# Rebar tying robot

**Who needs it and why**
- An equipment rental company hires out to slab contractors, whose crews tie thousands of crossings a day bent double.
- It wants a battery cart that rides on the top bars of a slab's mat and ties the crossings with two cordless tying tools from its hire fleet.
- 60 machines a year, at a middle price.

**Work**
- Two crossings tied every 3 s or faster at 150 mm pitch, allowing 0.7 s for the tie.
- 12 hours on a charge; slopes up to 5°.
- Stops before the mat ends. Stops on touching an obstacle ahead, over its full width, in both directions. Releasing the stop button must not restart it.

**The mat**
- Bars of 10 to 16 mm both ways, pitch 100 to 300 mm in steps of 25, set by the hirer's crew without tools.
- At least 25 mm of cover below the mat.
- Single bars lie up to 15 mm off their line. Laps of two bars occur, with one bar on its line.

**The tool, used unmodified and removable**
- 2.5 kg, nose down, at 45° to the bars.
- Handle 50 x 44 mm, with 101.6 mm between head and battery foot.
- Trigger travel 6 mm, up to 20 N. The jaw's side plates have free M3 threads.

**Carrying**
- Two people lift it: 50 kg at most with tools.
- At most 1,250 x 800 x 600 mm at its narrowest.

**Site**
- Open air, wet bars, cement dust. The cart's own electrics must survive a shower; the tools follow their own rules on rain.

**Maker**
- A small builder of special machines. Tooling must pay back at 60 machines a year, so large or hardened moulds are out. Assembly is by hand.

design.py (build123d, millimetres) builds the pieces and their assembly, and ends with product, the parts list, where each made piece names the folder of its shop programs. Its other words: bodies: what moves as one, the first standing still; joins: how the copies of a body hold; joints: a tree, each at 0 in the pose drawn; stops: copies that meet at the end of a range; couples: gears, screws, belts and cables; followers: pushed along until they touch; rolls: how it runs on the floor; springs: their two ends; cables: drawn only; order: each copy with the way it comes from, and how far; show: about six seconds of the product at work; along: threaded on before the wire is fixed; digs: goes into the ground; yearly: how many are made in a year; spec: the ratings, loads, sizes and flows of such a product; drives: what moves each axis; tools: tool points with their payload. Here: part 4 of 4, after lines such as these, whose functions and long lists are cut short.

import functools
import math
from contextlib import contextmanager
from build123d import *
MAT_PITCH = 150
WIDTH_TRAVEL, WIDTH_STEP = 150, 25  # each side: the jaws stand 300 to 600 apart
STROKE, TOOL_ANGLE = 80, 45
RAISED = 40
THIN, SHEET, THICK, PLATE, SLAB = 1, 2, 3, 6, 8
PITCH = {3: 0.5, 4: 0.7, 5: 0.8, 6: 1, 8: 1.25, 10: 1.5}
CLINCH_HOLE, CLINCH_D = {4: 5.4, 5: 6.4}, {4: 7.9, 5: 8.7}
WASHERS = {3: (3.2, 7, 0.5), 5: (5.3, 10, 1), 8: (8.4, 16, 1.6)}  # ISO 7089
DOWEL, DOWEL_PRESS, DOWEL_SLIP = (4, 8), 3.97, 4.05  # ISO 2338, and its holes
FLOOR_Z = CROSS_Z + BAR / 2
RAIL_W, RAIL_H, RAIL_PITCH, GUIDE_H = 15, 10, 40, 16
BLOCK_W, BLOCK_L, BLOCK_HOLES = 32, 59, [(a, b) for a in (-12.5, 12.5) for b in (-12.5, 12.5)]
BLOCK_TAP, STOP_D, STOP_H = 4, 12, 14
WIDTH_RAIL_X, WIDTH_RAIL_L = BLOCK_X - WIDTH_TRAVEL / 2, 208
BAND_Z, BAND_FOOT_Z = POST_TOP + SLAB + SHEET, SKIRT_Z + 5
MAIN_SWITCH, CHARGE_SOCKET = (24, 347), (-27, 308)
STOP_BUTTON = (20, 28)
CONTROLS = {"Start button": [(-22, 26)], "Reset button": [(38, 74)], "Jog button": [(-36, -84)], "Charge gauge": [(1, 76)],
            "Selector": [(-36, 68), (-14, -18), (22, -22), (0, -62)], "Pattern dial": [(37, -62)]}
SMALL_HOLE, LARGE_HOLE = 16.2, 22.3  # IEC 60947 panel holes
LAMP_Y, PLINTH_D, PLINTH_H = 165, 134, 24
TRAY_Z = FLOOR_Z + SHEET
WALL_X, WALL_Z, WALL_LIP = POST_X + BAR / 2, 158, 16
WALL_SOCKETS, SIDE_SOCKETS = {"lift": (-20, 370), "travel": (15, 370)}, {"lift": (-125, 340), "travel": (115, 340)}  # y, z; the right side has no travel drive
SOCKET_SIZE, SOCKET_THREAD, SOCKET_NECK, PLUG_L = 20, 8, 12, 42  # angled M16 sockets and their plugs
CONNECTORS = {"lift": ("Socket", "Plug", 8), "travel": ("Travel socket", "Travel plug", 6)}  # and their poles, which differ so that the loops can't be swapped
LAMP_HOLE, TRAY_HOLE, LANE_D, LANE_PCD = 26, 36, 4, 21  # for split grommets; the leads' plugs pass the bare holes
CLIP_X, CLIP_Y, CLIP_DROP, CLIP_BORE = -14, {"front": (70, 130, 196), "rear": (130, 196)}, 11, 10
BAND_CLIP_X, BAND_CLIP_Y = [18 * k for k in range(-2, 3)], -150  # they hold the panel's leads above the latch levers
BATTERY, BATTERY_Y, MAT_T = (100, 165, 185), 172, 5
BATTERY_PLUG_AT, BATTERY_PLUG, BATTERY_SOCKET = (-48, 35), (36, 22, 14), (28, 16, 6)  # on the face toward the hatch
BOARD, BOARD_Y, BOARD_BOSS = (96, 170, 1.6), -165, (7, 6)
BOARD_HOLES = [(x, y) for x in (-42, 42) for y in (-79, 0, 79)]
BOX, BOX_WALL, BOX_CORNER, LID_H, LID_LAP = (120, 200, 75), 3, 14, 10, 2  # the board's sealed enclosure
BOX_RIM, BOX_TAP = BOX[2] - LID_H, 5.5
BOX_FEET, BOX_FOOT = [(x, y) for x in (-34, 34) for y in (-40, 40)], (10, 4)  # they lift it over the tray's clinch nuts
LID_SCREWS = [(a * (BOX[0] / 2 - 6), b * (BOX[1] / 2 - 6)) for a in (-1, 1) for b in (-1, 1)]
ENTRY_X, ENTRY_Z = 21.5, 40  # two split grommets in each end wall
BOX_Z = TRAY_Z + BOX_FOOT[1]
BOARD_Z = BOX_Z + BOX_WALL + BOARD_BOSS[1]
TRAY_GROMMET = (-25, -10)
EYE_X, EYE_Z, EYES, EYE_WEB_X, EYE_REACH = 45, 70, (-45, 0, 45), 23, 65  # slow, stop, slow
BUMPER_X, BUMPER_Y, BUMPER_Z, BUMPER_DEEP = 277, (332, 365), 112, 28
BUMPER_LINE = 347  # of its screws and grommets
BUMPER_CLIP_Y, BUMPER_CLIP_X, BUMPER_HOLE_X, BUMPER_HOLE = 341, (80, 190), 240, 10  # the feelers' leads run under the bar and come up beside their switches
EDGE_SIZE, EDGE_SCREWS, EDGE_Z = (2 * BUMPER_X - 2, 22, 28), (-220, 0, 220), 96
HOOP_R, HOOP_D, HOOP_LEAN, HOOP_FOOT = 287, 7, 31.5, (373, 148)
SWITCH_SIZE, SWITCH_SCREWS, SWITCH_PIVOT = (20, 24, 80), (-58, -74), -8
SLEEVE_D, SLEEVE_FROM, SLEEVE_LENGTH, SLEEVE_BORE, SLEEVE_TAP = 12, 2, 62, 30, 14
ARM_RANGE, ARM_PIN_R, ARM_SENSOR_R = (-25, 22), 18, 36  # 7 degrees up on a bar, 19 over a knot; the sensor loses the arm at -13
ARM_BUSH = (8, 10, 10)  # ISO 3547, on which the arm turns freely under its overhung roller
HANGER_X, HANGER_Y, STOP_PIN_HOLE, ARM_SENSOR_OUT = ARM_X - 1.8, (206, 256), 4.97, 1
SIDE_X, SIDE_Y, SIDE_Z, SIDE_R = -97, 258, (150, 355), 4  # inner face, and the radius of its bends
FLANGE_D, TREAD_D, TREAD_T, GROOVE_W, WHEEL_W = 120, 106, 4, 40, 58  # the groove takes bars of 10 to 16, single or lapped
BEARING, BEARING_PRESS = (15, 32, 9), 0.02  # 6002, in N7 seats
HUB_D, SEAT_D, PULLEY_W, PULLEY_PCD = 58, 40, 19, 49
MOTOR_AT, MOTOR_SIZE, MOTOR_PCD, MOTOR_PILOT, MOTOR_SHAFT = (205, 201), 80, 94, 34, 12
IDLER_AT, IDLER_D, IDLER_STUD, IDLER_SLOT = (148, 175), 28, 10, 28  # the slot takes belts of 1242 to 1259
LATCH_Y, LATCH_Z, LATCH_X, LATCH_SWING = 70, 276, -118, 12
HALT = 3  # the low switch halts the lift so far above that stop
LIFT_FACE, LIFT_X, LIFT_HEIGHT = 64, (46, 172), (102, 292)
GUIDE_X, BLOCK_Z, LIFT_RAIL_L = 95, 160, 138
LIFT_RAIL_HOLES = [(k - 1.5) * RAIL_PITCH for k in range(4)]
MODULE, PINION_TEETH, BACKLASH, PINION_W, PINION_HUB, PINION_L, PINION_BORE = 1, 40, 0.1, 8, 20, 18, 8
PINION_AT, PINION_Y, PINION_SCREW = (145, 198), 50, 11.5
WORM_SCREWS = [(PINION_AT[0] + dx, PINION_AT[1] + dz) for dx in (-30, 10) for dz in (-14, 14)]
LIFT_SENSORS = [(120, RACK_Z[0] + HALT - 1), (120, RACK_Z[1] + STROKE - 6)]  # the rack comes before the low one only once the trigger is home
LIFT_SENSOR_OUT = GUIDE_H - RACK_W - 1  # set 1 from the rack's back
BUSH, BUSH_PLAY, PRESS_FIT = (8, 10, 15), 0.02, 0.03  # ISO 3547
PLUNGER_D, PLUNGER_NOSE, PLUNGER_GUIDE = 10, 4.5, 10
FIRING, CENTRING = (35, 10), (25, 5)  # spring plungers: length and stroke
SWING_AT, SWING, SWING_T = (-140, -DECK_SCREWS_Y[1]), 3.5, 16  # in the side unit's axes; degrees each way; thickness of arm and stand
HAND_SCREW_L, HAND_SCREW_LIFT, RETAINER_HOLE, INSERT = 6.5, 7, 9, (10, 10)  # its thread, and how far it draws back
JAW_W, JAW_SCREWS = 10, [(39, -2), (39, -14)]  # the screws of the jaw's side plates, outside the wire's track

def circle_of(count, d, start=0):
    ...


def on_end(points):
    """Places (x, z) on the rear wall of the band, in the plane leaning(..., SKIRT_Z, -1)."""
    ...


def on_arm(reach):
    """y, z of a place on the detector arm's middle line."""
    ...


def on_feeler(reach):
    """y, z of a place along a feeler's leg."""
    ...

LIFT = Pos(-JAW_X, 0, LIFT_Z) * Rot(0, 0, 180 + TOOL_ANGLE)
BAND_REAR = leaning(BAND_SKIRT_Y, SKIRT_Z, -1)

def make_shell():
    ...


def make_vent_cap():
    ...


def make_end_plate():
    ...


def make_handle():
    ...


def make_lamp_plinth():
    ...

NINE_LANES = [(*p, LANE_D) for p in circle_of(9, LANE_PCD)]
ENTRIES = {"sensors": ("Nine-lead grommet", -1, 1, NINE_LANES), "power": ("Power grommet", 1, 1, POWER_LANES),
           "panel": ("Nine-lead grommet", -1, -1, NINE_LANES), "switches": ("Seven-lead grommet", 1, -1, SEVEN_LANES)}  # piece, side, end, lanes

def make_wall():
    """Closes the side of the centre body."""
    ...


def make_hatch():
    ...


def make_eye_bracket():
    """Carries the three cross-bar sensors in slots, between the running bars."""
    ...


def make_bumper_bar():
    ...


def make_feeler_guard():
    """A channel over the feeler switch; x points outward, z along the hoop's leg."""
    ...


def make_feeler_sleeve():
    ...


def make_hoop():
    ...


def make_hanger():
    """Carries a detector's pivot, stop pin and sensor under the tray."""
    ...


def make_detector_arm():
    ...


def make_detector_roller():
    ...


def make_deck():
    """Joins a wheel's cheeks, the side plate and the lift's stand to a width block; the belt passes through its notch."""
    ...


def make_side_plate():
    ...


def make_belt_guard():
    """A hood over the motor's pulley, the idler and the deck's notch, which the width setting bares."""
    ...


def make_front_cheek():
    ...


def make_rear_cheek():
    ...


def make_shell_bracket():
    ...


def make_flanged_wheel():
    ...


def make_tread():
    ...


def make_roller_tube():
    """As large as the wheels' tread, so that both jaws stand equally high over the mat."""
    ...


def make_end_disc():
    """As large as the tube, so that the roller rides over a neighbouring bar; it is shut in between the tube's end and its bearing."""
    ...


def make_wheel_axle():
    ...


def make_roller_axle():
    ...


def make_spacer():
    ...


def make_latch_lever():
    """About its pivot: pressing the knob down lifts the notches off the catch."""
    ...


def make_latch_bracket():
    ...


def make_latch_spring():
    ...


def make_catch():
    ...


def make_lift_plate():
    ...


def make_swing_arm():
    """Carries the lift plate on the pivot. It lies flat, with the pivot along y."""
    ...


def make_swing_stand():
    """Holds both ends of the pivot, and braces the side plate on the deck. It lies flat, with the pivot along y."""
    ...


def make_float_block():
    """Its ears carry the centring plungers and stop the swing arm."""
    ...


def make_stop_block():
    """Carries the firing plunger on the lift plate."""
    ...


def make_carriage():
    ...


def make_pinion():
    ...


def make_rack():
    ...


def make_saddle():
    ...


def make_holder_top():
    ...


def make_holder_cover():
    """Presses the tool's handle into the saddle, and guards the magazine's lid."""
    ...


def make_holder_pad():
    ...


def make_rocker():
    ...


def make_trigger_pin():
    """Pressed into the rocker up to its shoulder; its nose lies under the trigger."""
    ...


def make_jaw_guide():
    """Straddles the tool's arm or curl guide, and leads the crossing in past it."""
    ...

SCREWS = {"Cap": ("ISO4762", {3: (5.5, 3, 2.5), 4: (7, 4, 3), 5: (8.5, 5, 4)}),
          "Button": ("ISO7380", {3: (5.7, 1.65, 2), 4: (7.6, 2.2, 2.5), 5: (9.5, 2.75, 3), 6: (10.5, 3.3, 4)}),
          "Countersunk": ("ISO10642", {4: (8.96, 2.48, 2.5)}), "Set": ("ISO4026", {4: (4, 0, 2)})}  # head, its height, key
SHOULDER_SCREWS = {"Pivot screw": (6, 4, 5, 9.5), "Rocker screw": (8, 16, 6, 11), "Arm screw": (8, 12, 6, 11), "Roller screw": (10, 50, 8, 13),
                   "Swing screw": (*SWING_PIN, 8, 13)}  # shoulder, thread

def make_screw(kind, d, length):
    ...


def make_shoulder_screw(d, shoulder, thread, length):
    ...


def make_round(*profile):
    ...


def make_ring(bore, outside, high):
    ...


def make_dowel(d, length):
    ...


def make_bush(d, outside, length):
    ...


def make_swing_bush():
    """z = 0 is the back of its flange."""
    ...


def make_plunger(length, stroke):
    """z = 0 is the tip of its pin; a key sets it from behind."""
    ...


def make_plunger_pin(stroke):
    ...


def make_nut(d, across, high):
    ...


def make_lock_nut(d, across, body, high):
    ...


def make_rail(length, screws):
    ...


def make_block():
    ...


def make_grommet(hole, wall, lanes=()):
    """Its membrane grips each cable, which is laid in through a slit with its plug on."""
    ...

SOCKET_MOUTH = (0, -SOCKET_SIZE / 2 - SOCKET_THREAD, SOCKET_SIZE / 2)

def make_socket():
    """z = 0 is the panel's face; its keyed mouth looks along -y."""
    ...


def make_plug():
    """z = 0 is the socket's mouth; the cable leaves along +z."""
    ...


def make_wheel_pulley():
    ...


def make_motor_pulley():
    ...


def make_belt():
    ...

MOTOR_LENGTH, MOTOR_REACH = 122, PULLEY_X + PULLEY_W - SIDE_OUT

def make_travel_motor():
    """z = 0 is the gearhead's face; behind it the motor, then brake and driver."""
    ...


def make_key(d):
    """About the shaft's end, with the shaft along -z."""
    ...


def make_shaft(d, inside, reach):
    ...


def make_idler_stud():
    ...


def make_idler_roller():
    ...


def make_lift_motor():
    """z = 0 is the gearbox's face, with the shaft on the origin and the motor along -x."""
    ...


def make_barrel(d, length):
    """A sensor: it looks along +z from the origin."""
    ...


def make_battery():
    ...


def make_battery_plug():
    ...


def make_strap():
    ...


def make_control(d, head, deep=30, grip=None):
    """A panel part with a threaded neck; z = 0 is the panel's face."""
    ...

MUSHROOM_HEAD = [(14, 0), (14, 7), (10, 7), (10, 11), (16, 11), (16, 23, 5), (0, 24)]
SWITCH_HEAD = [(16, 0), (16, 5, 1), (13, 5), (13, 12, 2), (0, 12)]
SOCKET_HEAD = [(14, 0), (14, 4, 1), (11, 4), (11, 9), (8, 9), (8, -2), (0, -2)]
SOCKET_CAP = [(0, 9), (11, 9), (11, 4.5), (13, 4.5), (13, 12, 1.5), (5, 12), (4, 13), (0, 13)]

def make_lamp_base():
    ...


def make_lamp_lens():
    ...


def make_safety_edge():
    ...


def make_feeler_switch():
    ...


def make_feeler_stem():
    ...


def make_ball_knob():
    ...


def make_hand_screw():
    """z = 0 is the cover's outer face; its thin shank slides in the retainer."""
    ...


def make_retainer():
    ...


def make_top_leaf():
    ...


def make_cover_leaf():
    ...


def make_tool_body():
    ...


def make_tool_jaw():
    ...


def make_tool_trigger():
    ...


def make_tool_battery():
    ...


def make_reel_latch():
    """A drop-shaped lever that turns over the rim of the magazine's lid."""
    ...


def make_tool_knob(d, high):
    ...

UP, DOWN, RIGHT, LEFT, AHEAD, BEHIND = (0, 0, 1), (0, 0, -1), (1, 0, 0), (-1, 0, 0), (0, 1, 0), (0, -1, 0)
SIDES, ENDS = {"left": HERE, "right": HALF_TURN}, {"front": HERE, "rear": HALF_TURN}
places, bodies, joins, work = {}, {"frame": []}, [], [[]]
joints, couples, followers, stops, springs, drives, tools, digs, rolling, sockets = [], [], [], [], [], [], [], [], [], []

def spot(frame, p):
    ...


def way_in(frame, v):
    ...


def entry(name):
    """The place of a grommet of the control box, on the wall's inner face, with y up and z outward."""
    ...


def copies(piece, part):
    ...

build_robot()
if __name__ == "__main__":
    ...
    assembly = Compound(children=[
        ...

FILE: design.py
        *copies("Stop button", make_control(22, MUSHROOM_HEAD, 40)),  # Stop button
        *copies("Lamp grommet", make_grommet(LAMP_HOLE, SHEET, [(0, 0, LANE_D)])),  # Lamp grommet
        *copies("Lamp plinth", make_lamp_plinth()),  # Lamp plinth
        *copies("Lamp base", make_lamp_base()),  # Lamp base
        *copies("Lamp lens", make_lamp_lens()),  # Lamp lens
        *copies("Ring nut M16", make_ring(16, 21, 4)),  # Ring nut M16
        *copies("Ring nut M22", make_ring(22, 29, 4)),  # Ring nut M22
        *copies("End plate", make_end_plate()),  # End plate
        *copies("Main switch", make_control(22, SWITCH_HEAD, grip=(28, 16))),  # Main switch
        *copies("Charging socket", make_control(22, SOCKET_HEAD)),  # Charging socket
        *copies("Socket cap", make_round(*SOCKET_CAP)),  # Socket cap
        *copies("Handle", make_handle()),  # Handle
        *copies("Battery", make_battery()),  # Battery
        *copies("Battery plug", make_battery_plug()),  # Battery plug
        *copies("Battery strap", make_strap()),  # Battery strap
        *copies("Eye bracket", make_eye_bracket()),  # Eye bracket
        *copies("Nut M12", make_nut(12, 18, 6)),  # Nut M12
        *copies("Cross-bar sensor", make_barrel(12, 55)),  # Cross-bar sensor
        *copies("Wall", make_wall()),  # Wall
        *copies("Socket", make_socket()),  # Socket
        *copies("Plug", make_plug()),  # Plug
        *copies("Travel socket", make_socket()),  # Travel socket
        *copies("Travel plug", make_plug()),  # Travel plug
        *copies("Wall grommet", make_grommet(SMALL_HOLE, THIN)),  # Wall grommet
        *copies("Catch", make_catch()),  # Catch
        *copies("Hatch", make_hatch()),  # Hatch
        *copies("Side plate", make_side_plate()),  # Side plate
        *copies("Deck", make_deck()),  # Deck
        *copies("Front cheek", make_front_cheek()),  # Front cheek
        *copies("Shell bracket", make_shell_bracket()),  # Shell bracket
        *copies("Rear cheek", make_rear_cheek()),  # Rear cheek
        *copies("Latch bracket", make_latch_bracket()),  # Latch bracket
        *copies("Lift plate", make_lift_plate()),  # Lift plate
        *copies("Dowel pin", make_dowel(*DOWEL)),  # Dowel pin
        *copies("Lift motor", make_lift_motor()),  # Lift motor
        *copies("Lift motor shaft", make_shaft(PINION_BORE, 23, LIFT_FACE + PLATE - PINION_Y)),  # Lift motor shaft
        *copies("Pinion key", make_key(PINION_BORE)),  # Pinion key
        *copies("Pinion", make_pinion()),  # Pinion
        *copies("Lift rail", make_rail(LIFT_RAIL_L, LIFT_RAIL_HOLES)),  # Lift rail
        *copies("Lift block", make_block()),  # Lift block
        *copies("Stop block", make_stop_block()),  # Stop block
        *copies("Firing plunger", make_plunger(*FIRING)),  # Firing plunger
        *copies("Plunger pin", make_plunger_pin(FIRING[1])),  # Plunger pin
        *copies("Nut M10", make_nut(10, 16, 5)),  # Nut M10
        *copies("Proximity switch", make_barrel(8, 26)),  # Proximity switch
        *copies("Nut M8x1", make_nut(8, 13, 4)),  # Nut M8x1
        *copies("Carriage", make_carriage()),  # Carriage
        *copies("Rack", make_rack()),  # Rack
        *copies("Saddle", make_saddle()),  # Saddle
        *copies("Thread insert", make_ring(6, *INSERT)),  # Thread insert
        *copies("Holder top", make_holder_top()),  # Holder top
        *copies("Rocker", make_rocker()),  # Rocker
        *copies("Rocker bush", make_bush(*BUSH)),  # Rocker bush
        *copies("Trigger pin", make_trigger_pin()),  # Trigger pin
        *copies("Rocker screw", make_shoulder_screw(*SHOULDER_SCREWS["Rocker screw"])),  # Rocker screw
        *copies("Swing stand", make_swing_stand()),  # Swing stand
        *copies("Swing arm", make_swing_arm()),  # Swing arm
        *copies("Swing bush", make_swing_bush()),  # Swing bush
        *copies("Swing screw", make_shoulder_screw(*SHOULDER_SCREWS["Swing screw"])),  # Swing screw
        *copies("Float block", make_float_block()),  # Float block
        *copies("Centring plunger", make_plunger(*CENTRING)),  # Centring plunger
        *copies("Centring pin", make_plunger_pin(CENTRING[1])),  # Centring pin
        *copies("Flanged wheel", make_flanged_wheel()),  # Flanged wheel
        *copies("Tread", make_tread()),  # Tread
        *copies("Wheel pulley", make_wheel_pulley()),  # Wheel pulley
        *copies("Wheel axle", make_wheel_axle()),  # Wheel axle
        *copies("Bearing outer ring", make_ring(21, *BEARING[1:])),  # Bearing outer ring
        *copies("Bearing inner ring", make_ring(BEARING[0], 20.4, BEARING[2])),  # Bearing inner ring
        *copies("Spacer", make_spacer()),  # Spacer
        *copies("Travel motor", make_travel_motor()),  # Travel motor
        *copies("Travel motor shaft", make_shaft(MOTOR_SHAFT, 29, MOTOR_REACH)),  # Travel motor shaft
        *copies("Pulley key", make_key(MOTOR_SHAFT)),  # Pulley key
        *copies("Motor pulley", make_motor_pulley()),  # Motor pulley
        *copies("Idler stud", make_idler_stud()),  # Idler stud
        *copies("Idler roller", make_idler_roller()),  # Idler roller
        *copies("Nut M8", make_nut(8, 13, 4)),  # Nut M8
        *copies("Belt", make_belt()),  # Belt
        *copies("Belt guard", make_belt_guard()),  # Belt guard
        *copies("Washer M3", make_ring(*WASHERS[3])),  # Washer M3
        *copies("Latch spring", make_latch_spring()),  # Latch spring
        *copies("Latch lever", make_latch_lever()),  # Latch lever
        *copies("Pivot screw", make_shoulder_screw(*SHOULDER_SCREWS["Pivot screw"])),  # Pivot screw
        *copies("Lock nut M5", make_lock_nut(5, 8, 4.7, 6.2)),  # Lock nut M5
        *copies("Ball knob", make_ball_knob()),  # Ball knob
        *copies("Roller tube", make_roller_tube()),  # Roller tube
        *copies("End disc", make_end_disc()),  # End disc
        *copies("Roller axle", make_roller_axle()),  # Roller axle
        *copies("Hanger", make_hanger()),  # Hanger
        *copies("Stop pin", make_dowel(5, 12)),  # Stop pin
        *copies("Washer M8", make_ring(*WASHERS[8])),  # Washer M8
        *copies("Detector arm", make_detector_arm()),  # Detector arm
        *copies("Arm bush", make_bush(*ARM_BUSH)),  # Arm bush
        *copies("Arm screw", make_shoulder_screw(*SHOULDER_SCREWS["Arm screw"])),  # Arm screw
        *copies("Lock nut M6", make_lock_nut(6, 10, 5.2, 7)),  # Lock nut M6
        *copies("Detector roller", make_detector_roller()),  # Detector roller
        *copies("Roller screw", make_shoulder_screw(*SHOULDER_SCREWS["Roller screw"])),  # Roller screw
        *copies("Bumper bar", make_bumper_bar()),  # Bumper bar
        *copies("Safety edge", make_safety_edge()),  # Safety edge
        *copies("Bumper grommet", make_grommet(BUMPER_HOLE, SHEET, [(0, 0, LANE_D)])),  # Bumper grommet
        *copies("Feeler switch", make_feeler_switch()),  # Feeler switch
        *copies("Feeler stem", make_feeler_stem()),  # Feeler stem
        *copies("Feeler guard", make_feeler_guard()),  # Feeler guard
        *copies("Lock nut M4", make_lock_nut(4, 7, 3.2, 5)),  # Lock nut M4
        *copies("Feeler sleeve", make_feeler_sleeve()),  # Feeler sleeve
        *copies("Hoop", make_hoop()),  # Hoop
        *copies("Shell", make_shell()),  # Shell
        *copies("Vent cap", make_vent_cap()),  # Vent cap
        *copies("Tool body", make_tool_body()),  # Tool body
        *copies("Tool trigger", make_tool_trigger()),  # Tool trigger
        *copies("Tool jaw", make_tool_jaw()),  # Tool jaw
        *copies("Torque dial", make_tool_knob(30, 4)),  # Torque dial
        *copies("Reel latch", make_reel_latch()),  # Reel latch
        *copies("Release button", make_tool_knob(14, 5)),  # Release button
        *copies("Tool battery", make_tool_battery()),  # Tool battery
        *copies("Jaw guide", make_jaw_guide()),  # Jaw guide
        *copies("Holder cover", make_holder_cover()),  # Holder cover
        *copies("Holder pad", make_holder_pad()),  # Holder pad
        *copies("Hinge top leaf", make_top_leaf()),  # Hinge top leaf
        *copies("Hinge cover leaf", make_cover_leaf()),  # Hinge cover leaf
        *copies("Hand screw", make_hand_screw()),  # Hand screw
        *copies("Screw retainer", make_retainer()),  # Screw retainer
        *copies("Button screw M3x10", make_screw("Button", 3, 10)),  # Button screw M3x10
        *copies("Button screw M3x6", make_screw("Button", 3, 6)),  # Button screw M3x6
        *copies("Button screw M4x10", make_screw("Button", 4, 10)),  # Button screw M4x10
        *copies("Button screw M4x12", make_screw("Button", 4, 12)),  # Button screw M4x12
        *copies("Button screw M4x16", make_screw("Button", 4, 16)),  # Button screw M4x16
        *copies("Button screw M4x30", make_screw("Button", 4, 30)),  # Button screw M4x30
        *copies("Button screw M4x6", make_screw("Button", 4, 6)),  # Button screw M4x6
        *copies("Button screw M4x8", make_screw("Button", 4, 8)),  # Button screw M4x8
        *copies("Button screw M5x10", make_screw("Button", 5, 10)),  # Button screw M5x10
        *copies("Button screw M5x16", make_screw("Button", 5, 16)),  # Button screw M5x16
        *copies("Button screw M5x25", make_screw("Button", 5, 25)),  # Button screw M5x25
        *copies("Button screw M5x35", make_screw("Button", 5, 35)),  # Button screw M5x35
        *copies("Button screw M5x8", make_screw("Button", 5, 8)),  # Button screw M5x8
        *copies("Button screw M6x12", make_screw("Button", 6, 12)),  # Button screw M6x12
        *copies("Button screw M6x16", make_screw("Button", 6, 16)),  # Button screw M6x16
        *copies("Cap screw M3x10", make_screw("Cap", 3, 10)),  # Cap screw M3x10
        *copies("Cap screw M3x12", make_screw("Cap", 3, 12)),  # Cap screw M3x12
        *copies("Cap screw M3x6", make_screw("Cap", 3, 6)),  # Cap screw M3x6
        *copies("Cap screw M4x10", make_screw("Cap", 4, 10)),  # Cap screw M4x10
        *copies("Cap screw M4x25", make_screw("Cap", 4, 25)),  # Cap screw M4x25
        *copies("Cap screw M5x16", make_screw("Cap", 5, 16)),  # Cap screw M5x16
        *copies("Cap screw M5x20", make_screw("Cap", 5, 20)),  # Cap screw M5x20
        *copies("Cap screw M5x45", make_screw("Cap", 5, 45)),  # Cap screw M5x45
        *copies("Cap screw M5x8", make_screw("Cap", 5, 8)),  # Cap screw M5x8
        *copies("Countersunk screw M4x12", make_screw("Countersunk", 4, 12)),  # Countersunk screw M4x12
        *copies("Set screw M4x5", make_screw("Set", 4, 5)),  # Set screw M4x5
    ])


# ---- Product
def thread(male, d, start, end, pitch=None):
    return {"male": male, "d": d, "pitch": pitch or PITCH[d], "from": list(start), "to": list(end)}


def tapped(d, points, top, depth):
    return [thread(False, d, (*p, top), (*p, top - depth)) for p in points]


def stud(d, top, length, pitch=None):
    return [thread(True, d, (0, 0, top), (0, 0, top - length), pitch)]


def made(material, finish, *pieces, **more):
    return {piece: {"folder": piece.lower().replace(" ", "_"), "material": material, "finish": finish, **more} for piece in pieces}


def bought(name, finish, grams, threads=None, **more):
    return {"bought": name, "finish": finish, "grams": grams, **({"threads": threads} if threads else {}), **more}


SHEET_ALLOY, PLATE_ALLOY, STAINLESS = "aluminium 5052-H32", "aluminium 6061-T6", "stainless steel 304"
CLINCH_STEEL = "stainless steel 17-4PH"  # age-hardened, for the clinch parts that are pressed into stainless sheet
BLACK, RED = "black plastic", "#d0201c plastic"
TOOL = "cordless twin-wire rebar tying tool 14.4 V"
TRAVEL_MOTOR = "brushless gear motor 24 V 50 W 30:1, 80 mm frame, with driver, Hall feedback and a 7 W spring-applied brake"
LIFT_MOTOR = "worm gear motor 24 V 45 W 50:1, self-locking, with Hall encoder, plug-in lead and keyed shaft"
WIDTH_GUIDE, LIFT_GUIDE = (f"MGN15H linear guide, rail {length}" for length in (WIDTH_RAIL_L, LIFT_RAIL_L))
FEELER, IDLER, LAMP, HINGE = "wobble-stick limit switch, spring-centred, NC", "belt idler 28 x 18 with M8 stud", "LED beacon 24 V 2 W with M16 panel stem", "friction hinge 50, 0.35 N m"
PLUNGER, CENTRING_PLUNGER = (f"spring plunger M10 x {length}, stroke {stroke}, 30 to 80 N" for length, stroke in (FIRING, CENTRING))
CAPTIVE, ENCLOSURE = "captive star knob M6 in a hardened clinch retainer for stainless sheet", "polycarbonate enclosure 200 x 120 x 75, IP66, supplied with four entry holes"
NECK_16, NECK_22 = stud(16, 0, 14, 1), stud(22, 0, 14, 1)

PIECES = {
    **made("ABS", "white plastic", "Shell"),
    **made("acrylic", "#d5d9dc plastic", "Vent cap"),
    **made(SHEET_ALLOY, "#c8221a paint", "Band"),
    **made(SHEET_ALLOY, "#3a3f42 paint", "Panel", "Wall", "Hatch", "Belt guard"),
    **made(SHEET_ALLOY, "aluminium", "Tray", "Eye bracket", "Stay", "Bumper bar", "Side plate"),
    **made("aluminium 6063-T6", "aluminium", "Cross member", "Post", "Catch post", "Top rail"),
    **made(PLATE_ALLOY, "aluminium", "Top tie", "Deck", "Lift plate", "Carriage", "Saddle", "Detector arm", "Feeler sleeve", "Spacer", "Stop block",
           "Swing stand", "Swing arm", "Float block"),
    **made(PLATE_ALLOY, "black anodised", "Flanged wheel", "Roller tube", "End disc"),
    **made(STAINLESS, "stainless steel", "End plate", "Nut bar", "Feeler guard", "Hanger", "Front cheek", "Rear cheek", "Shell bracket",
           "Latch lever", "Latch bracket", "Latch spring", "Catch", "Holder top", "Holder cover", "Rocker", "Trigger pin"),
    **made(STAINLESS, "chrome", "Handle"),
    **made("stainless steel 303", "stainless steel", "Wheel axle", "Roller axle"),
    **made("steel C45", "blackened steel", "Pinion", "Rack"),
    **made("acetal (POM)", BLACK, "Lamp plinth"),
    **made("PA6", BLACK, "Hoop"),
    **made("acetal (POM)", "white plastic", "Detector roller"),
    **made("PA12", "white plastic", "Jaw guide"),
    **made("rubber NR", "black rubber", "Tread"),
    **made("rubber EPDM", "black rubber", "Battery mat", "Holder pad"),
    **made("FR4", "green plastic", "Controller"),
    "Tool body": bought(TOOL, "#2b2d33 plastic", 1750),
    "Tool jaw": bought(TOOL, "blackened steel", 200, [thread(False, 3, (side * x, -JAW_W / 2, z), (side * x, JAW_W / 2, z)) for side in (1, -1) for x, z in JAW_SCREWS]),
    "Tool battery": bought(TOOL, "#1d1e22 plastic", 520),
    "Tool trigger": bought(TOOL, RED, 10),
    "Reel latch": bought(TOOL, RED, 10),
    "Torque dial": bought(TOOL, RED, 5),
    "Release button": bought(TOOL, RED, 2),
    "Travel motor": bought(TRAVEL_MOTOR, "dark grey paint", 1700, tapped(6, circle_of(4, MOTOR_PCD, 45), 0, 14)),
    "Travel motor shaft": bought(TRAVEL_MOTOR, "steel", 45),
    "Lift motor": bought(LIFT_MOTOR, "zinc steel", 400, tapped(4, [(x - PINION_AT[0], z - PINION_AT[1]) for x, z in WORM_SCREWS], 0, 9)),
    "Lift motor shaft": bought(LIFT_MOTOR, "steel", 16),
    "Width rail": bought(WIDTH_GUIDE, "steel", 220),
    "Width block": bought(WIDTH_GUIDE, "steel", 92, tapped(3, BLOCK_HOLES, GUIDE_H, BLOCK_TAP)),
    "Lift rail": bought(LIFT_GUIDE, "steel", 146),
    "Lift block": bought(LIFT_GUIDE, "steel", 92, tapped(3, BLOCK_HOLES, GUIDE_H, BLOCK_TAP)),
    "Stop bolt": bought("stop bolt 12 x 14, steel core 10 in a hard urethane sleeve, M4", BLACK, 9, stud(4, 0, 5)),
    "Wheel pulley": bought("timing pulley HTD 5M-40-15, bore 40, three bolt holes", "aluminium", 85),
    "Motor pulley": bought("timing pulley HTD 5M-20-15, bore 12 with keyway", "aluminium", 32, [thread(False, 4, (14, 0, PULLEY_W / 2), (7.8, 0, PULLEY_W / 2))]),
    "Belt": bought("timing belt HTD 1250-5M-15", "black rubber", 70, material="rubber CR"),
    "Idler stud": bought(IDLER, "zinc steel", 25, stud(8, 0, IDLER_STUD)),
    "Idler roller": bought(IDLER, "steel", 55),
    "Bearing outer ring": {"bought": "BEARING 6002"},  # with a rubber seal on each side (2RS)
    "Bearing inner ring": {"bought": "BEARING 6002"},
    "Battery": bought("LiFePO4 battery pack 25.6 V 18 Ah with protection board, thermistor and 20 A fuse", "#24384f plastic", 4400),
    "Battery plug": bought("battery plug, flat, keyed and latching, 30 A", BLACK, 20),
    **{piece: bought(f"angled panel socket M16, {poles} poles, keyed, 5 A, IP67", BLACK, 22, stud(16, 0, SOCKET_NECK, 1) + [thread(True, 16, (0, -SOCKET_SIZE / 2, SOCKET_SIZE / 2), SOCKET_MOUTH, 0.75)])
       for piece, _, poles in CONNECTORS.values()},
    **{plug: bought(f"cable plug M16, {poles} poles, keyed, 5 A, IP67, with strain relief", BLACK, 20, [thread(False, 16, (0, 0, 1 - SOCKET_THREAD), (0, 0, 0), 0.75)])
       for _, plug, poles in CONNECTORS.values()},
    "Cable clip": bought("self-adhesive cable tie mount 16 x 16 with its tie", BLACK, 1),
    "Firing plunger": bought(PLUNGER, "stainless steel", 15, stud(PLUNGER_D, -FIRING[1], FIRING[0])),
    "Plunger pin": bought(PLUNGER, "steel", 2.5),
    "Centring plunger": bought(CENTRING_PLUNGER, "stainless steel", 11, stud(PLUNGER_D, -CENTRING[1], CENTRING[0])),
    "Centring pin": bought(CENTRING_PLUNGER, "steel", 2),
    "Swing bush": bought("flanged plain bush ISO 3547 10 x 12 x 12, PTFE-lined bronze", "bronze", 4),
    "Control box": bought(f"base of a {ENCLOSURE}", "light grey plastic", 245, tapped(3, BOARD_HOLES, BOX_WALL + BOARD_BOSS[1], BOARD_BOSS[1])
                          + tapped(4, BOX_FEET, -BOX_FOOT[1], -BOX_TAP) + tapped(4, LID_SCREWS, BOX_RIM, 10), material="PC"),
    "Box lid": bought(f"lid of a {ENCLOSURE}", "light grey plastic", 115, material="PC"),
    "Box seal": bought(f"lid gasket of a {ENCLOSURE}", "black rubber", 3, material="rubber EPDM"),
    "Rocker bush": bought("plain bush ISO 3547 8 x 10 x 15, PTFE-lined bronze", "bronze", 3),
    "Arm bush": bought("plain bush ISO 3547 8 x 10 x 10, PTFE-lined bronze", "bronze", 2),
    "Thread insert": bought("key-locked thread insert M6 in M10 x 10, stainless", "stainless steel", 4, stud(INSERT[0], INSERT[1], INSERT[1]) + tapped(6, [(0, 0)], INSERT[1], INSERT[1])),
    "Battery strap": bought("webbing strap 25 with cam buckle", "black fabric", 45, material="fabric"),
    "Start button": bought("push button 16 mm IP65, green", "#1f9d48 plastic", 14, NECK_16),
    "Reset button": bought("push button 16 mm IP65, yellow, NO, 24 V 3 A", "#e6c619 plastic", 14, NECK_16),
    "Jog button": bought("push button 16 mm IP65, orange, two NO poles, 24 V 3 A", "#ee8a1c plastic", 14, NECK_16),
    "Charge gauge": bought("charge gauge 16 mm, 24 V 0.2 W", "#8d96b4 plastic", 12, NECK_16),
    "Selector": bought("selector switch 16 mm IP65, two changeover poles, 24 V 3 A", BLACK, 18, NECK_16),
    "Pattern dial": bought("rotary switch 16 mm IP65, three positions", BLACK, 25, NECK_16),
    "Stop button": bought("emergency stop button 22 mm, NC, 24 V 3 A", RED, 45, NECK_22),
    "Stop legend": bought("emergency stop legend ring 48", "#e6c619 plastic", 3),
    "Main switch": bought("rotary main switch 22 mm, 32 V 16 A", BLACK, 50, NECK_22),
    "Charging socket": bought("charging socket 22 mm, keyed, 5 A", "chrome", 35, NECK_22 + stud(22, 9, 5, 1)),
    "Socket cap": bought("screw cap M22x1 with seal and tether", "#4a3f63 plastic", 5, [thread(False, 22, (0, 0, 4.5), (0, 0, 9), 1)]),
    "Lamp base": bought(LAMP, BLACK, 60, NECK_16),
    "Lamp lens": bought(LAMP, "#eef0f2 plastic", 35),
    "Cross-bar sensor": bought("photoelectric sensor M12 with background suppression, 24 V 0.5 W", "chrome", 25, stud(12, 0, 55, 1)),
    "Proximity switch": bought("inductive proximity switch M8 with plug-in lead, 2 mm on all metals, 24 V 0.2 W", "chrome", 12, stud(8, 0, 26, 1)),
    "Safety edge": bought("safety edge 22 x 28 on aluminium carrier, NC", "#2a2a2c rubber", 330,
                          [thread(False, 4, (x, 0, z), (x, 8, z)) for x in EDGE_SCREWS for z in [EDGE_Z - BUMPER_Z + EDGE_SIZE[2] / 2]]),
    "Feeler switch": bought(FEELER, "dark grey paint", 70),
    "Feeler stem": bought(FEELER, "steel", 8, stud(6, SLEEVE_FROM + 10, 10)),
    "Ball knob": bought("push-on ball knob 32", BLACK, 20),
    "Hand screw": bought(CAPTIVE, BLACK, 12, stud(6, -SHEET, HAND_SCREW_L)),
    "Screw retainer": bought(CAPTIVE, "chrome", 12, material=CLINCH_STEEL),
    "Hinge top leaf": bought(HINGE, "white plastic", 14),
    "Hinge cover leaf": bought(HINGE, "white plastic", 14),
    "Corner bracket": bought("die-cast corner bracket 20 x 20", "aluminium", 8),
    **{f"Slot nut M{d}": bought(f"slot nut M{d} with spring ball, for slot 6", "zinc steel", 2, tapped(d, [(0, 0)], -0.8, 4.8)) for d in (4, 5)},
    **{f"Ring nut M{d}": bought(f"panel ring nut M{d}x1", "chrome", 3, [thread(False, d, (0, 0, 0), (0, 0, 4), 1)]) for d in (16, 22)},

    **{f"{where} grommet": bought(f"{kind} grommet {hole:.0f} for {wall} mm sheet", "black rubber", 4, material="rubber EPDM")
       for where, kind, hole, wall in (("Tray", "split nine-cable", TRAY_HOLE, SHEET), ("Lamp", "split", LAMP_HOLE, SHEET), ("Wall", "blind", SMALL_HOLE, THIN),
                                       ("Nine-lead", "IP65 split nine-cable", TRAY_HOLE, BOX_WALL), ("Seven-lead", "IP65 split seven-cable", TRAY_HOLE, BOX_WALL),
                                       ("Power", "IP65 split five-cable", TRAY_HOLE, BOX_WALL))},
    "Bumper grommet": bought(f"split grommet {BUMPER_HOLE} for {SHEET} mm sheet", "black rubber", 1, material="rubber EPDM"),
    **{name: bought(f"shoulder screw {d} x {shoulder}, M{m}", "stainless steel", round(d * d * (shoulder + 14) / 150), stud(m, 0, length)) for name, (d, shoulder, m, length) in SHOULDER_SCREWS.items()},
    "Clinch nut M4": {"bought": "CLINCH M4"},
    "Clinch nut M5": {"bought": "CLINCH M5"},
    **{f"Hard clinch nut M{d}": {"bought": f"CLINCH M{d}", "finish": "stainless steel", "material": CLINCH_STEEL} for d in CLINCH_HOLE},
    "Stop pin": {"bought": "ISO2338 5x12"},
    "Dowel pin": {"bought": "ISO2338 4x8"},
    "Heavy washer M5": bought("washer DIN 7349 M5, 15 x 2", "stainless steel", 2.4),
    "Nut M10": {"bought": "ISO4035 M10"},
    **{f"Lock nut M{d}": {"bought": f"ISO10511 M{d}", "finish": "stainless steel"} for d in (4, 5, 6)},
    **{f"Washer M{d}": {"bought": f"ISO7089 M{d}", "finish": "stainless steel"} for d in WASHERS},
    "Pinion key": bought("parallel key DIN 6885 A 2x2x14", "steel", 0.4),
    "Pulley key": bought("parallel key DIN 6885 A 4x4x16", "steel", 2),
    "Nut M8": {"bought": "ISO4035 M8"},
    "Nut M8x1": {"bought": "ISO4035 M8x1"},
    "Nut M12": {"bought": "ISO4035 M12x1"},
    **{name: {"bought": f"{SCREWS[name.split()[0]][0]} {name.split()[2]}", "finish": "stainless steel"} for name in places if " screw M" in name},
}

# Supply rails
#   VIN    25.6 V: battery, plug J1. The charging socket feeds it through J6, a blocking diode and the 5 A fuse F3, so its pins are dead
#   VBAT   25.6 V, 10 A: from VIN through fuse F1 and the main switch on J7
#   VM     25.6 V, 7 A peak, as travel and lifts work in turn: from VBAT through the force-guided relays K1 and K2 in series, and the soft start Q1
#   VS     25.6 V, 0.5 A: from VBAT through the resettable fuse F2, for sensors, panel, lamp and the stop loop
#   +5V    1 A: converter U1, for the microcontroller U2, the watchdog U5 and the lifts' encoders
# Stop loop: VS, stop button (J2), safety edge and feeler switches of each end (J15, J16), both relay coils, and Q2, which U2 and the watchdog must both allow.
#   The relays hold themselves; once dropped, only Reset (J8) pulls them in, and only if neither has stuck. U2 reads the loop and VM, and then waits for Start
#   Backing off (J9): while Jog is held, its second pole and the direction selector's bridge the guards of the trailing end alone, so that Reset
#   has its supply and the robot creeps away from what it hit. The stop button and the leading end's guards stay in the loop
# Loads and inputs
#   travel motor with driver, 4 A peak, and its brake, 0.3 A from VM through Q3, set at every halt: J3, 6 cores
#   lift motors, 3.5 A peak, with encoders and end switches: H-bridges U3, U4 with current sensing, J4, J5 (9 A a pin), 8 cores
#   these three run by a socket in the wall, a plugged loop and a socket in the side plate: 6 poles for travel, 8 for a lift
#   cross-bar sensors: J10 to J12      end detectors: J13, J14      all on VS, NPN, 3 cores      panel: J17      lamp: transistor Q4, J18
PLUGS = {"supply": (41, 62), "main switch": (8, 62), "charge": (41, 41), "travel": (-39, 50), "left lift": (-39, 16), "right lift": (39, 16),
         "slow front": (40, -12), "halt": (40, -25), "slow rear": (40, -38), "front bumper": (40, -53), "front detector": (-40, -14), "rear detector": (-40, -28),
         "rear bumper": (-40, -44), "panel": (0, -66), "stop": (-26, -77), "reset": (-13, -77), "back-off": (6, -77), "lamp": (26, -77)}  # on the board
STRANDS, LEAD_BEND = circle_of(3, LANE_D + 1, 90), 18  # the leads' places in a clip, and their radius below a part or grommet


def cable(d, start, *route, end, finish="black rubber"):
    """route: (body, point) or a point on the frame; start and end: the way that it leaves and arrives."""
    route = [p if isinstance(p[0], str) else ("frame", p) for p in route]
    points = [Vector(*p) for _, p in route]
    ways = [Vector(*start), *[(b - a) / (b - a).length ** 2 + (c - b) / (c - b).length ** 2 for a, b, c in zip(points, points[1:], points[2:])], Vector(*end)]
    return {"d": d, "finish": finish, "through": [[body, [round(v, 2) for v in p], [round(v, 3) for v in way.normalized()]] for (body, _), p, way in zip(route, points, ways)]}


def bend_up(end, way):
    """A quarter turn from a level way to upright."""
    return [tuple(Vector(*end) - (Vector(*way) * (1 - math.cos(a)) + Vector(*UP) * math.sin(a)) * LEAD_BEND) for a in map(math.radians, (100, 90, 45, 0))]


def out_of_box(plug, name, lane, along=0):
    """From a plug, over the board's parts and through a lane of one of the box's grommets."""
    start = Vector(PLUGS[plug][0] + along, BOARD_Y + PLUGS[plug][1], BOARD_Z + BOARD[2])
    x, z, d = ENTRIES[name][3][lane]
    through = [(entry(name) * Pos(x, z, depth)).position for depth in (-4, BOX_WALL / 2, BOX_WALL + 4)]
    run = Vector(through[0].X - start.X, through[0].Y - start.Y)
    over = [Vector(start.X, start.Y, max(through[0].Z, BOARD_Z + 26 + 2 * d)) + run.normalized() * (3.5 * d + 18)] * (run.length > 7 * d + 40)
    return [tuple(p) for p in (start, *over, *through)]


def over_lid(plug, name, lane, along=0):
    """Out of the rear wall, and up and forward in a loop."""
    run = out_of_box(plug, name, lane, along)
    x, y, z = run[-1]
    r = 24 + (BOX_Z + ENTRY_Z - z) / 2
    return [*run, (x, y - r, z + r), (x, y - r / 3, z + 2 * r + 4)]


def under_tray(name, lane, along=0):
    """Out of the front wall and down through the tray's grommet."""
    run, (a, b, _) = out_of_box(name, "sensors", lane, along), NINE_LANES[lane]
    return [*run, *[(TRAY_GROMMET[0] - a, TRAY_GROMMET[1] + b, z) for z in (TRAY_Z + 4, TRAY_Z, FLOOR_Z - 3)]]


def clipped(end, name, lane, strand, along=0):
    """On from the grommet through the clips of one end; the strands lie side by side in them."""
    run, turn, (dx, dz) = under_tray(name, lane, along), ENDS[end], STRANDS[strand]
    x, y, _ = run[-1]
    dip = Vector(x, y, FLOOR_Z - 24) + Vector(way_in(turn, AHEAD)) * 22
    return [*run, tuple(dip), *[spot(turn, (CLIP_X + dx, y + step, FLOOR_Z - CLIP_DROP + dz)) for y in CLIP_Y[end] for step in (-6, 6)]]


def side_cables(side, name):
    """From the board to the wall's socket, and the plugged loop that the width setting draws out."""
    turn, body, ((y0, z0), (y1, z1)) = SIDES[side], f"{side} side", (WALL_SOCKETS[name], SIDE_SOCKETS[name])
    x0, x1, drop = -WALL_X - THIN - SOCKET_SIZE / 2, SIDE_X + SOCKET_SIZE / 2, PLUG_L - SOCKET_MOUTH[1]
    plug = name if name == "travel" else f"{side} lift"
    neck, run = -WALL_X - THIN + SOCKET_NECK, out_of_box(plug, "power", {"right lift": 2, "left lift": 3, "travel": 4}[plug])
    near = spot(turn, (neck + 34, y0 - 4, z0 - 34))
    bend, r = z1 - drop - 30, abs(y1 - y0) / 2
    loop = [spot(turn, p) for p in [(x0, y0, z0 - drop), (x0, y0, bend), ((x0 + x1) / 2, (y0 + y1) / 2, bend - r)]]
    rise = (run[-1][0], run[-1][1] + 36, run[-1][2] + 34)
    return [cable(7, UP, *run, rise, near, spot(turn, (neck, y0, z0)), end=way_in(turn, LEFT)),
            cable(7, DOWN, *loop, *[(body, spot(turn, (x1, y1, z))) for z in (bend, z1 - drop)], end=UP)]


def lift_leads(side):
    """From the side plate's socket to the motor and the two end switches; their bows take up the float."""
    turn, body = SIDES[side], f"{side} side"
    lift = lambda *points: [(f"{side} float", spot(turn * LIFT, p)) for p in points]
    neck = lambda dy, dz: (body, spot(turn, (SIDE_X - SOCKET_NECK, SIDE_SOCKETS["lift"][0] + dy, SIDE_SOCKETS["lift"][1] + dz)))
    leave, arrive, behind = way_in(turn, LEFT), way_in(turn * LIFT, BEHIND), LIFT_FACE + 30 - LIFT_SENSOR_OUT
    (x, low), (_, high) = LIFT_SENSORS
    return [cable(5, leave, neck(3, -2), *lift((78, 96, 308), (74, 87, 250), (70, 87, 213.5)), end=DOWN),
            cable(3.5, leave, neck(-3, -2), *lift((96, 110, 310), (99, 113, 240), (99, 114, 190), (99, 113, 138), (112, 110, 114), (x, behind, low)), end=arrive),
            cable(3.5, leave, neck(0, 3), *lift((104, 116, 320), (x, 110, 290), (x, behind, high)), end=arrive)]


def end_cables(end):
    turn, lanes = ENDS[end], (1, 2, 3) if end == "front" else (0, 8, 7)
    here = lambda *points: [spot(turn, p) for p in points]
    y, z = on_arm(-ARM_SENSOR_R)
    made_up = [cable(4, UP, *clipped(end, f"{end} detector", lanes[0], 1), *here((-26, 228, 140), (-34, 232, 104), (-20, y, z + 1), (HANGER_X + ARM_SENSOR_OUT - 30, y, z)), end=way_in(turn, RIGHT))]
    for k, lane, strand in ((-1, lanes[1], 0), (1, lanes[2], 2)):
        y, z = on_feeler(-16)
        (dx, dz), under, hole = STRANDS[-1], BUMPER_Z - SHEET - CLIP_DROP, (k * BUMPER_HOLE_X, BUMPER_LINE, BUMPER_Z - SHEET)
        along = [(CLIP_X + 3 + 3 * k, 236, 151), (3 * k - 3, 300, 108), *[(k * dx, BUMPER_CLIP_Y + step, under + dz) for step in (-6, 0)], (k * 30, BUMPER_CLIP_Y + 17, under),
                 *[(k * (x + step), BUMPER_LINE, under) for x in BUMPER_CLIP_X for step in (-6, 6)], *bend_up(hole, (k, 0, 0)), (*hole[:2], BUMPER_Z),
                 (k * (HOOP_R - SWITCH_SIZE[0] / 2), y, z)]
        made_up.append(cable(4, UP, *clipped(end, f"{end} bumper", lane, strand, 2 * k), *here(*along), end=way_in(turn, (k, 0, 0))))
    y, z = on_feeler(-34)
    made_up.append(cable(3, way_in(turn, LEFT), *here((HOOP_R - SWITCH_SIZE[0] / 2, y, z), (258, y + 4, z + 6), (246, 372, 126), (244, 376, BUMPER_Z)), end=DOWN))
    return made_up


def panel_cables(*leads):
    """Each on from its loop over the lid, through a clip under the band, three to a clip, and up to its part from below."""
    made_up, across = [], sorted(ends[0] for _, *ends in leads)
    for run, (x, y, z), *ends in leads:
        clip, strand = divmod(across.index((x, y, z)), len(STRANDS))
        u, top = BAND_CLIP_X[clip] + STRANDS[strand][0], BAND_Z - SHEET - CLIP_DROP + STRANDS[strand][1]
        rise = (0.3 * u + 0.7 * run[-1][0], BAND_CLIP_Y - 70, top - 85 - 5 * strand)
        dip = [(u, BAND_CLIP_Y + reach, UNDER_PANEL - LEAD_BEND - 4 * strand) for reach in (52, 76) if y > BAND_CLIP_Y + 100]
        made_up.append(cable(LANE_D, UP, *run, rise, *[(u, BAND_CLIP_Y + step, top) for step in (-6, 6)], *dip, *bend_up((x, y, z), AHEAD), *ends, end=UP))
    return made_up


def on_end_plate(place, dx, dz, out):
    (x, z), = on_end([place])
    return tuple(BAND_REAR.from_local_coords((x + dx, z + dz, out - SHEET)))


BATTERY_OUT = ((BATTERY[0] + BATTERY_PLUG[2]) / 2, BATTERY_Y + BATTERY_PLUG_AT[0] - BATTERY_PLUG[0] / 2, TRAY_Z + MAT_T + BATTERY_PLUG_AT[1])
TRAVEL_NECK = (SIDE_X - SOCKET_NECK, *SIDE_SOCKETS["travel"])
INTO_END = tuple(BAND_REAR.z_dir)
UNDER_PANEL, DIRECTION_SELECTOR = BAND_Z + THIN - 30, CONTROLS["Selector"][-1]
PANEL_LEADS = sorted(p for piece, spots in CONTROLS.items() if piece != "Reset button" for p in spots)
PANEL_LANES = [*[("panel", lane) for lane in (4, 5, 6, 7, 8, 0, 1)], ("switches", 3)]
cables = [
    *[cable(4, BEHIND, *[(x, y, z + k) for x, y, z in [BATTERY_OUT, (52, 66, 219), (36, 10, 224)]], *out_of_box("supply", "power", lane, k)[::-1], end=DOWN, finish=f"{colour} rubber")
      for k, lane, colour in ((2.5, 1, "red"), (-2.5, 0, "black"))],
    *[cable(4, UP, *over_lid("main switch", "switches", lane, k), (24 + k, -236, 304), on_end_plate(MAIN_SWITCH, k, 0, -30), end=INTO_END, finish="red rubber") for k, lane in ((-4, 2), (4, 1))],
    cable(5, UP, *over_lid("charge", "switches", 0), (4, -244, 288), on_end_plate(CHARGE_SOCKET, 0, 0, -30), end=INTO_END),
    cable(1.2, DOWN, *[on_end_plate(CHARGE_SOCKET, *p) for p in [(0, -13, 9), (0, -30, 9), (0, -35, 6), (0, -30, 3), (0, -14, 2)]], end=UP, finish="steel"),  # the cap's tether
    *side_cables("left", "travel"),
    cable(6, LEFT, *[("left side", p) for p in [TRAVEL_NECK, (-150, 135, 332), (-192, 188, 295), (-205, MOTOR_AT[0], 259), (-205, MOTOR_AT[0], MOTOR_AT[1] + 33)]], end=DOWN),
    *[c for side in SIDES for c in side_cables(side, "lift") + lift_leads(side)],
    *[c for end in ENDS for c in end_cables(end)],
    *[cable(4, UP, *under_tray(name, lane), (-10, -36 + 3 * k, 146 - 3 * k), (28, -54 + 5 * k, 136), (42, y - 9, 118 + k * 5), (EYE_X, y, EYE_Z + 21), end=DOWN)
      for k, (name, lane, y) in enumerate(zip(("slow rear", "halt", "slow front"), (6, 5, 4), EYES))],
    *panel_cables(*[(over_lid("panel", *lane, 2.5 * k - 10), (*p, UNDER_PANEL)) for k, (p, lane) in enumerate(zip(PANEL_LEADS, PANEL_LANES))],
                  (over_lid("reset", "panel", 2), (*CONTROLS["Reset button"][0], UNDER_PANEL)),
                  (over_lid("stop", "panel", 3), (*STOP_BUTTON, UNDER_PANEL + SHEET - 10)),
                  *[(over_lid("back-off", "switches", lane, along), (x + 4.2, y, UNDER_PANEL)) for lane, along, (x, y) in ((4, -4, CONTROLS["Jog button"][0]), (5, 3, DIRECTION_SELECTOR))],
                  (over_lid("lamp", "switches", 6), *[(0, LAMP_Y, z) for z in (BAND_Z - 20, BAND_Z, BAND_Z + PLINTH_H - 14)])),
]

BAR_STEP = round(360 * MAT_PITCH / (math.pi * FLANGE_D), 1)
LOWER, RAISE = [{"move": {"left lift": z, "right lift": z}, "seconds": 0.5} for z in (HALT - RAISED, STROKE - RAISED)]
GATHER, LET_GO = [{"move": {**lifts["move"], "left float": a, "right float": a}, "seconds": 0.5} for lifts, a in ((LOWER, SWING - 1), (RAISE, 0))]

product = {
    "name": "Rebar tying robot",
    "yearly": 60,
    "pieces": PIECES,
    "bodies": bodies,
    "joins": joins,
    "joints": sorted(joints, key=lambda j: (j["on"] != "frame", "side" not in j["on"], "float" not in j["on"], "carriage" not in j["on"])),
    "stops": stops,
    "couples": couples,
    "followers": followers,
    "springs": springs,
    "rolls": {"along": [0, 1, 0], "wheels": rolling, "driven_by": "front wheel"},
    "digs": digs,
    "drives": drives,
    "tools": tools,
    "cables": cables,
    "order": work[0],
    "show": [RAISE, {"move": {"front wheel": BAR_STEP}, "seconds": 1}, LOWER, RAISE, {"move": {"front wheel": 2 * BAR_STEP}, "seconds": 1}, GATHER, LET_GO,
             {"move": {"left latch": LATCH_SWING, "right latch": LATCH_SWING}, "seconds": 0.3},
             {"move": {"left width": 3 * WIDTH_STEP, "right width": 3 * WIDTH_STEP}, "seconds": 0.8},
             {"move": {"left latch": 0, "right latch": 0}, "seconds": 0.3}],
    "spec": {"grams": 38500, "volts": 25.6, "run_hours": 12},  # no IP class: the board's box is sealed, but in rain the tools need their maker's optional cover
}
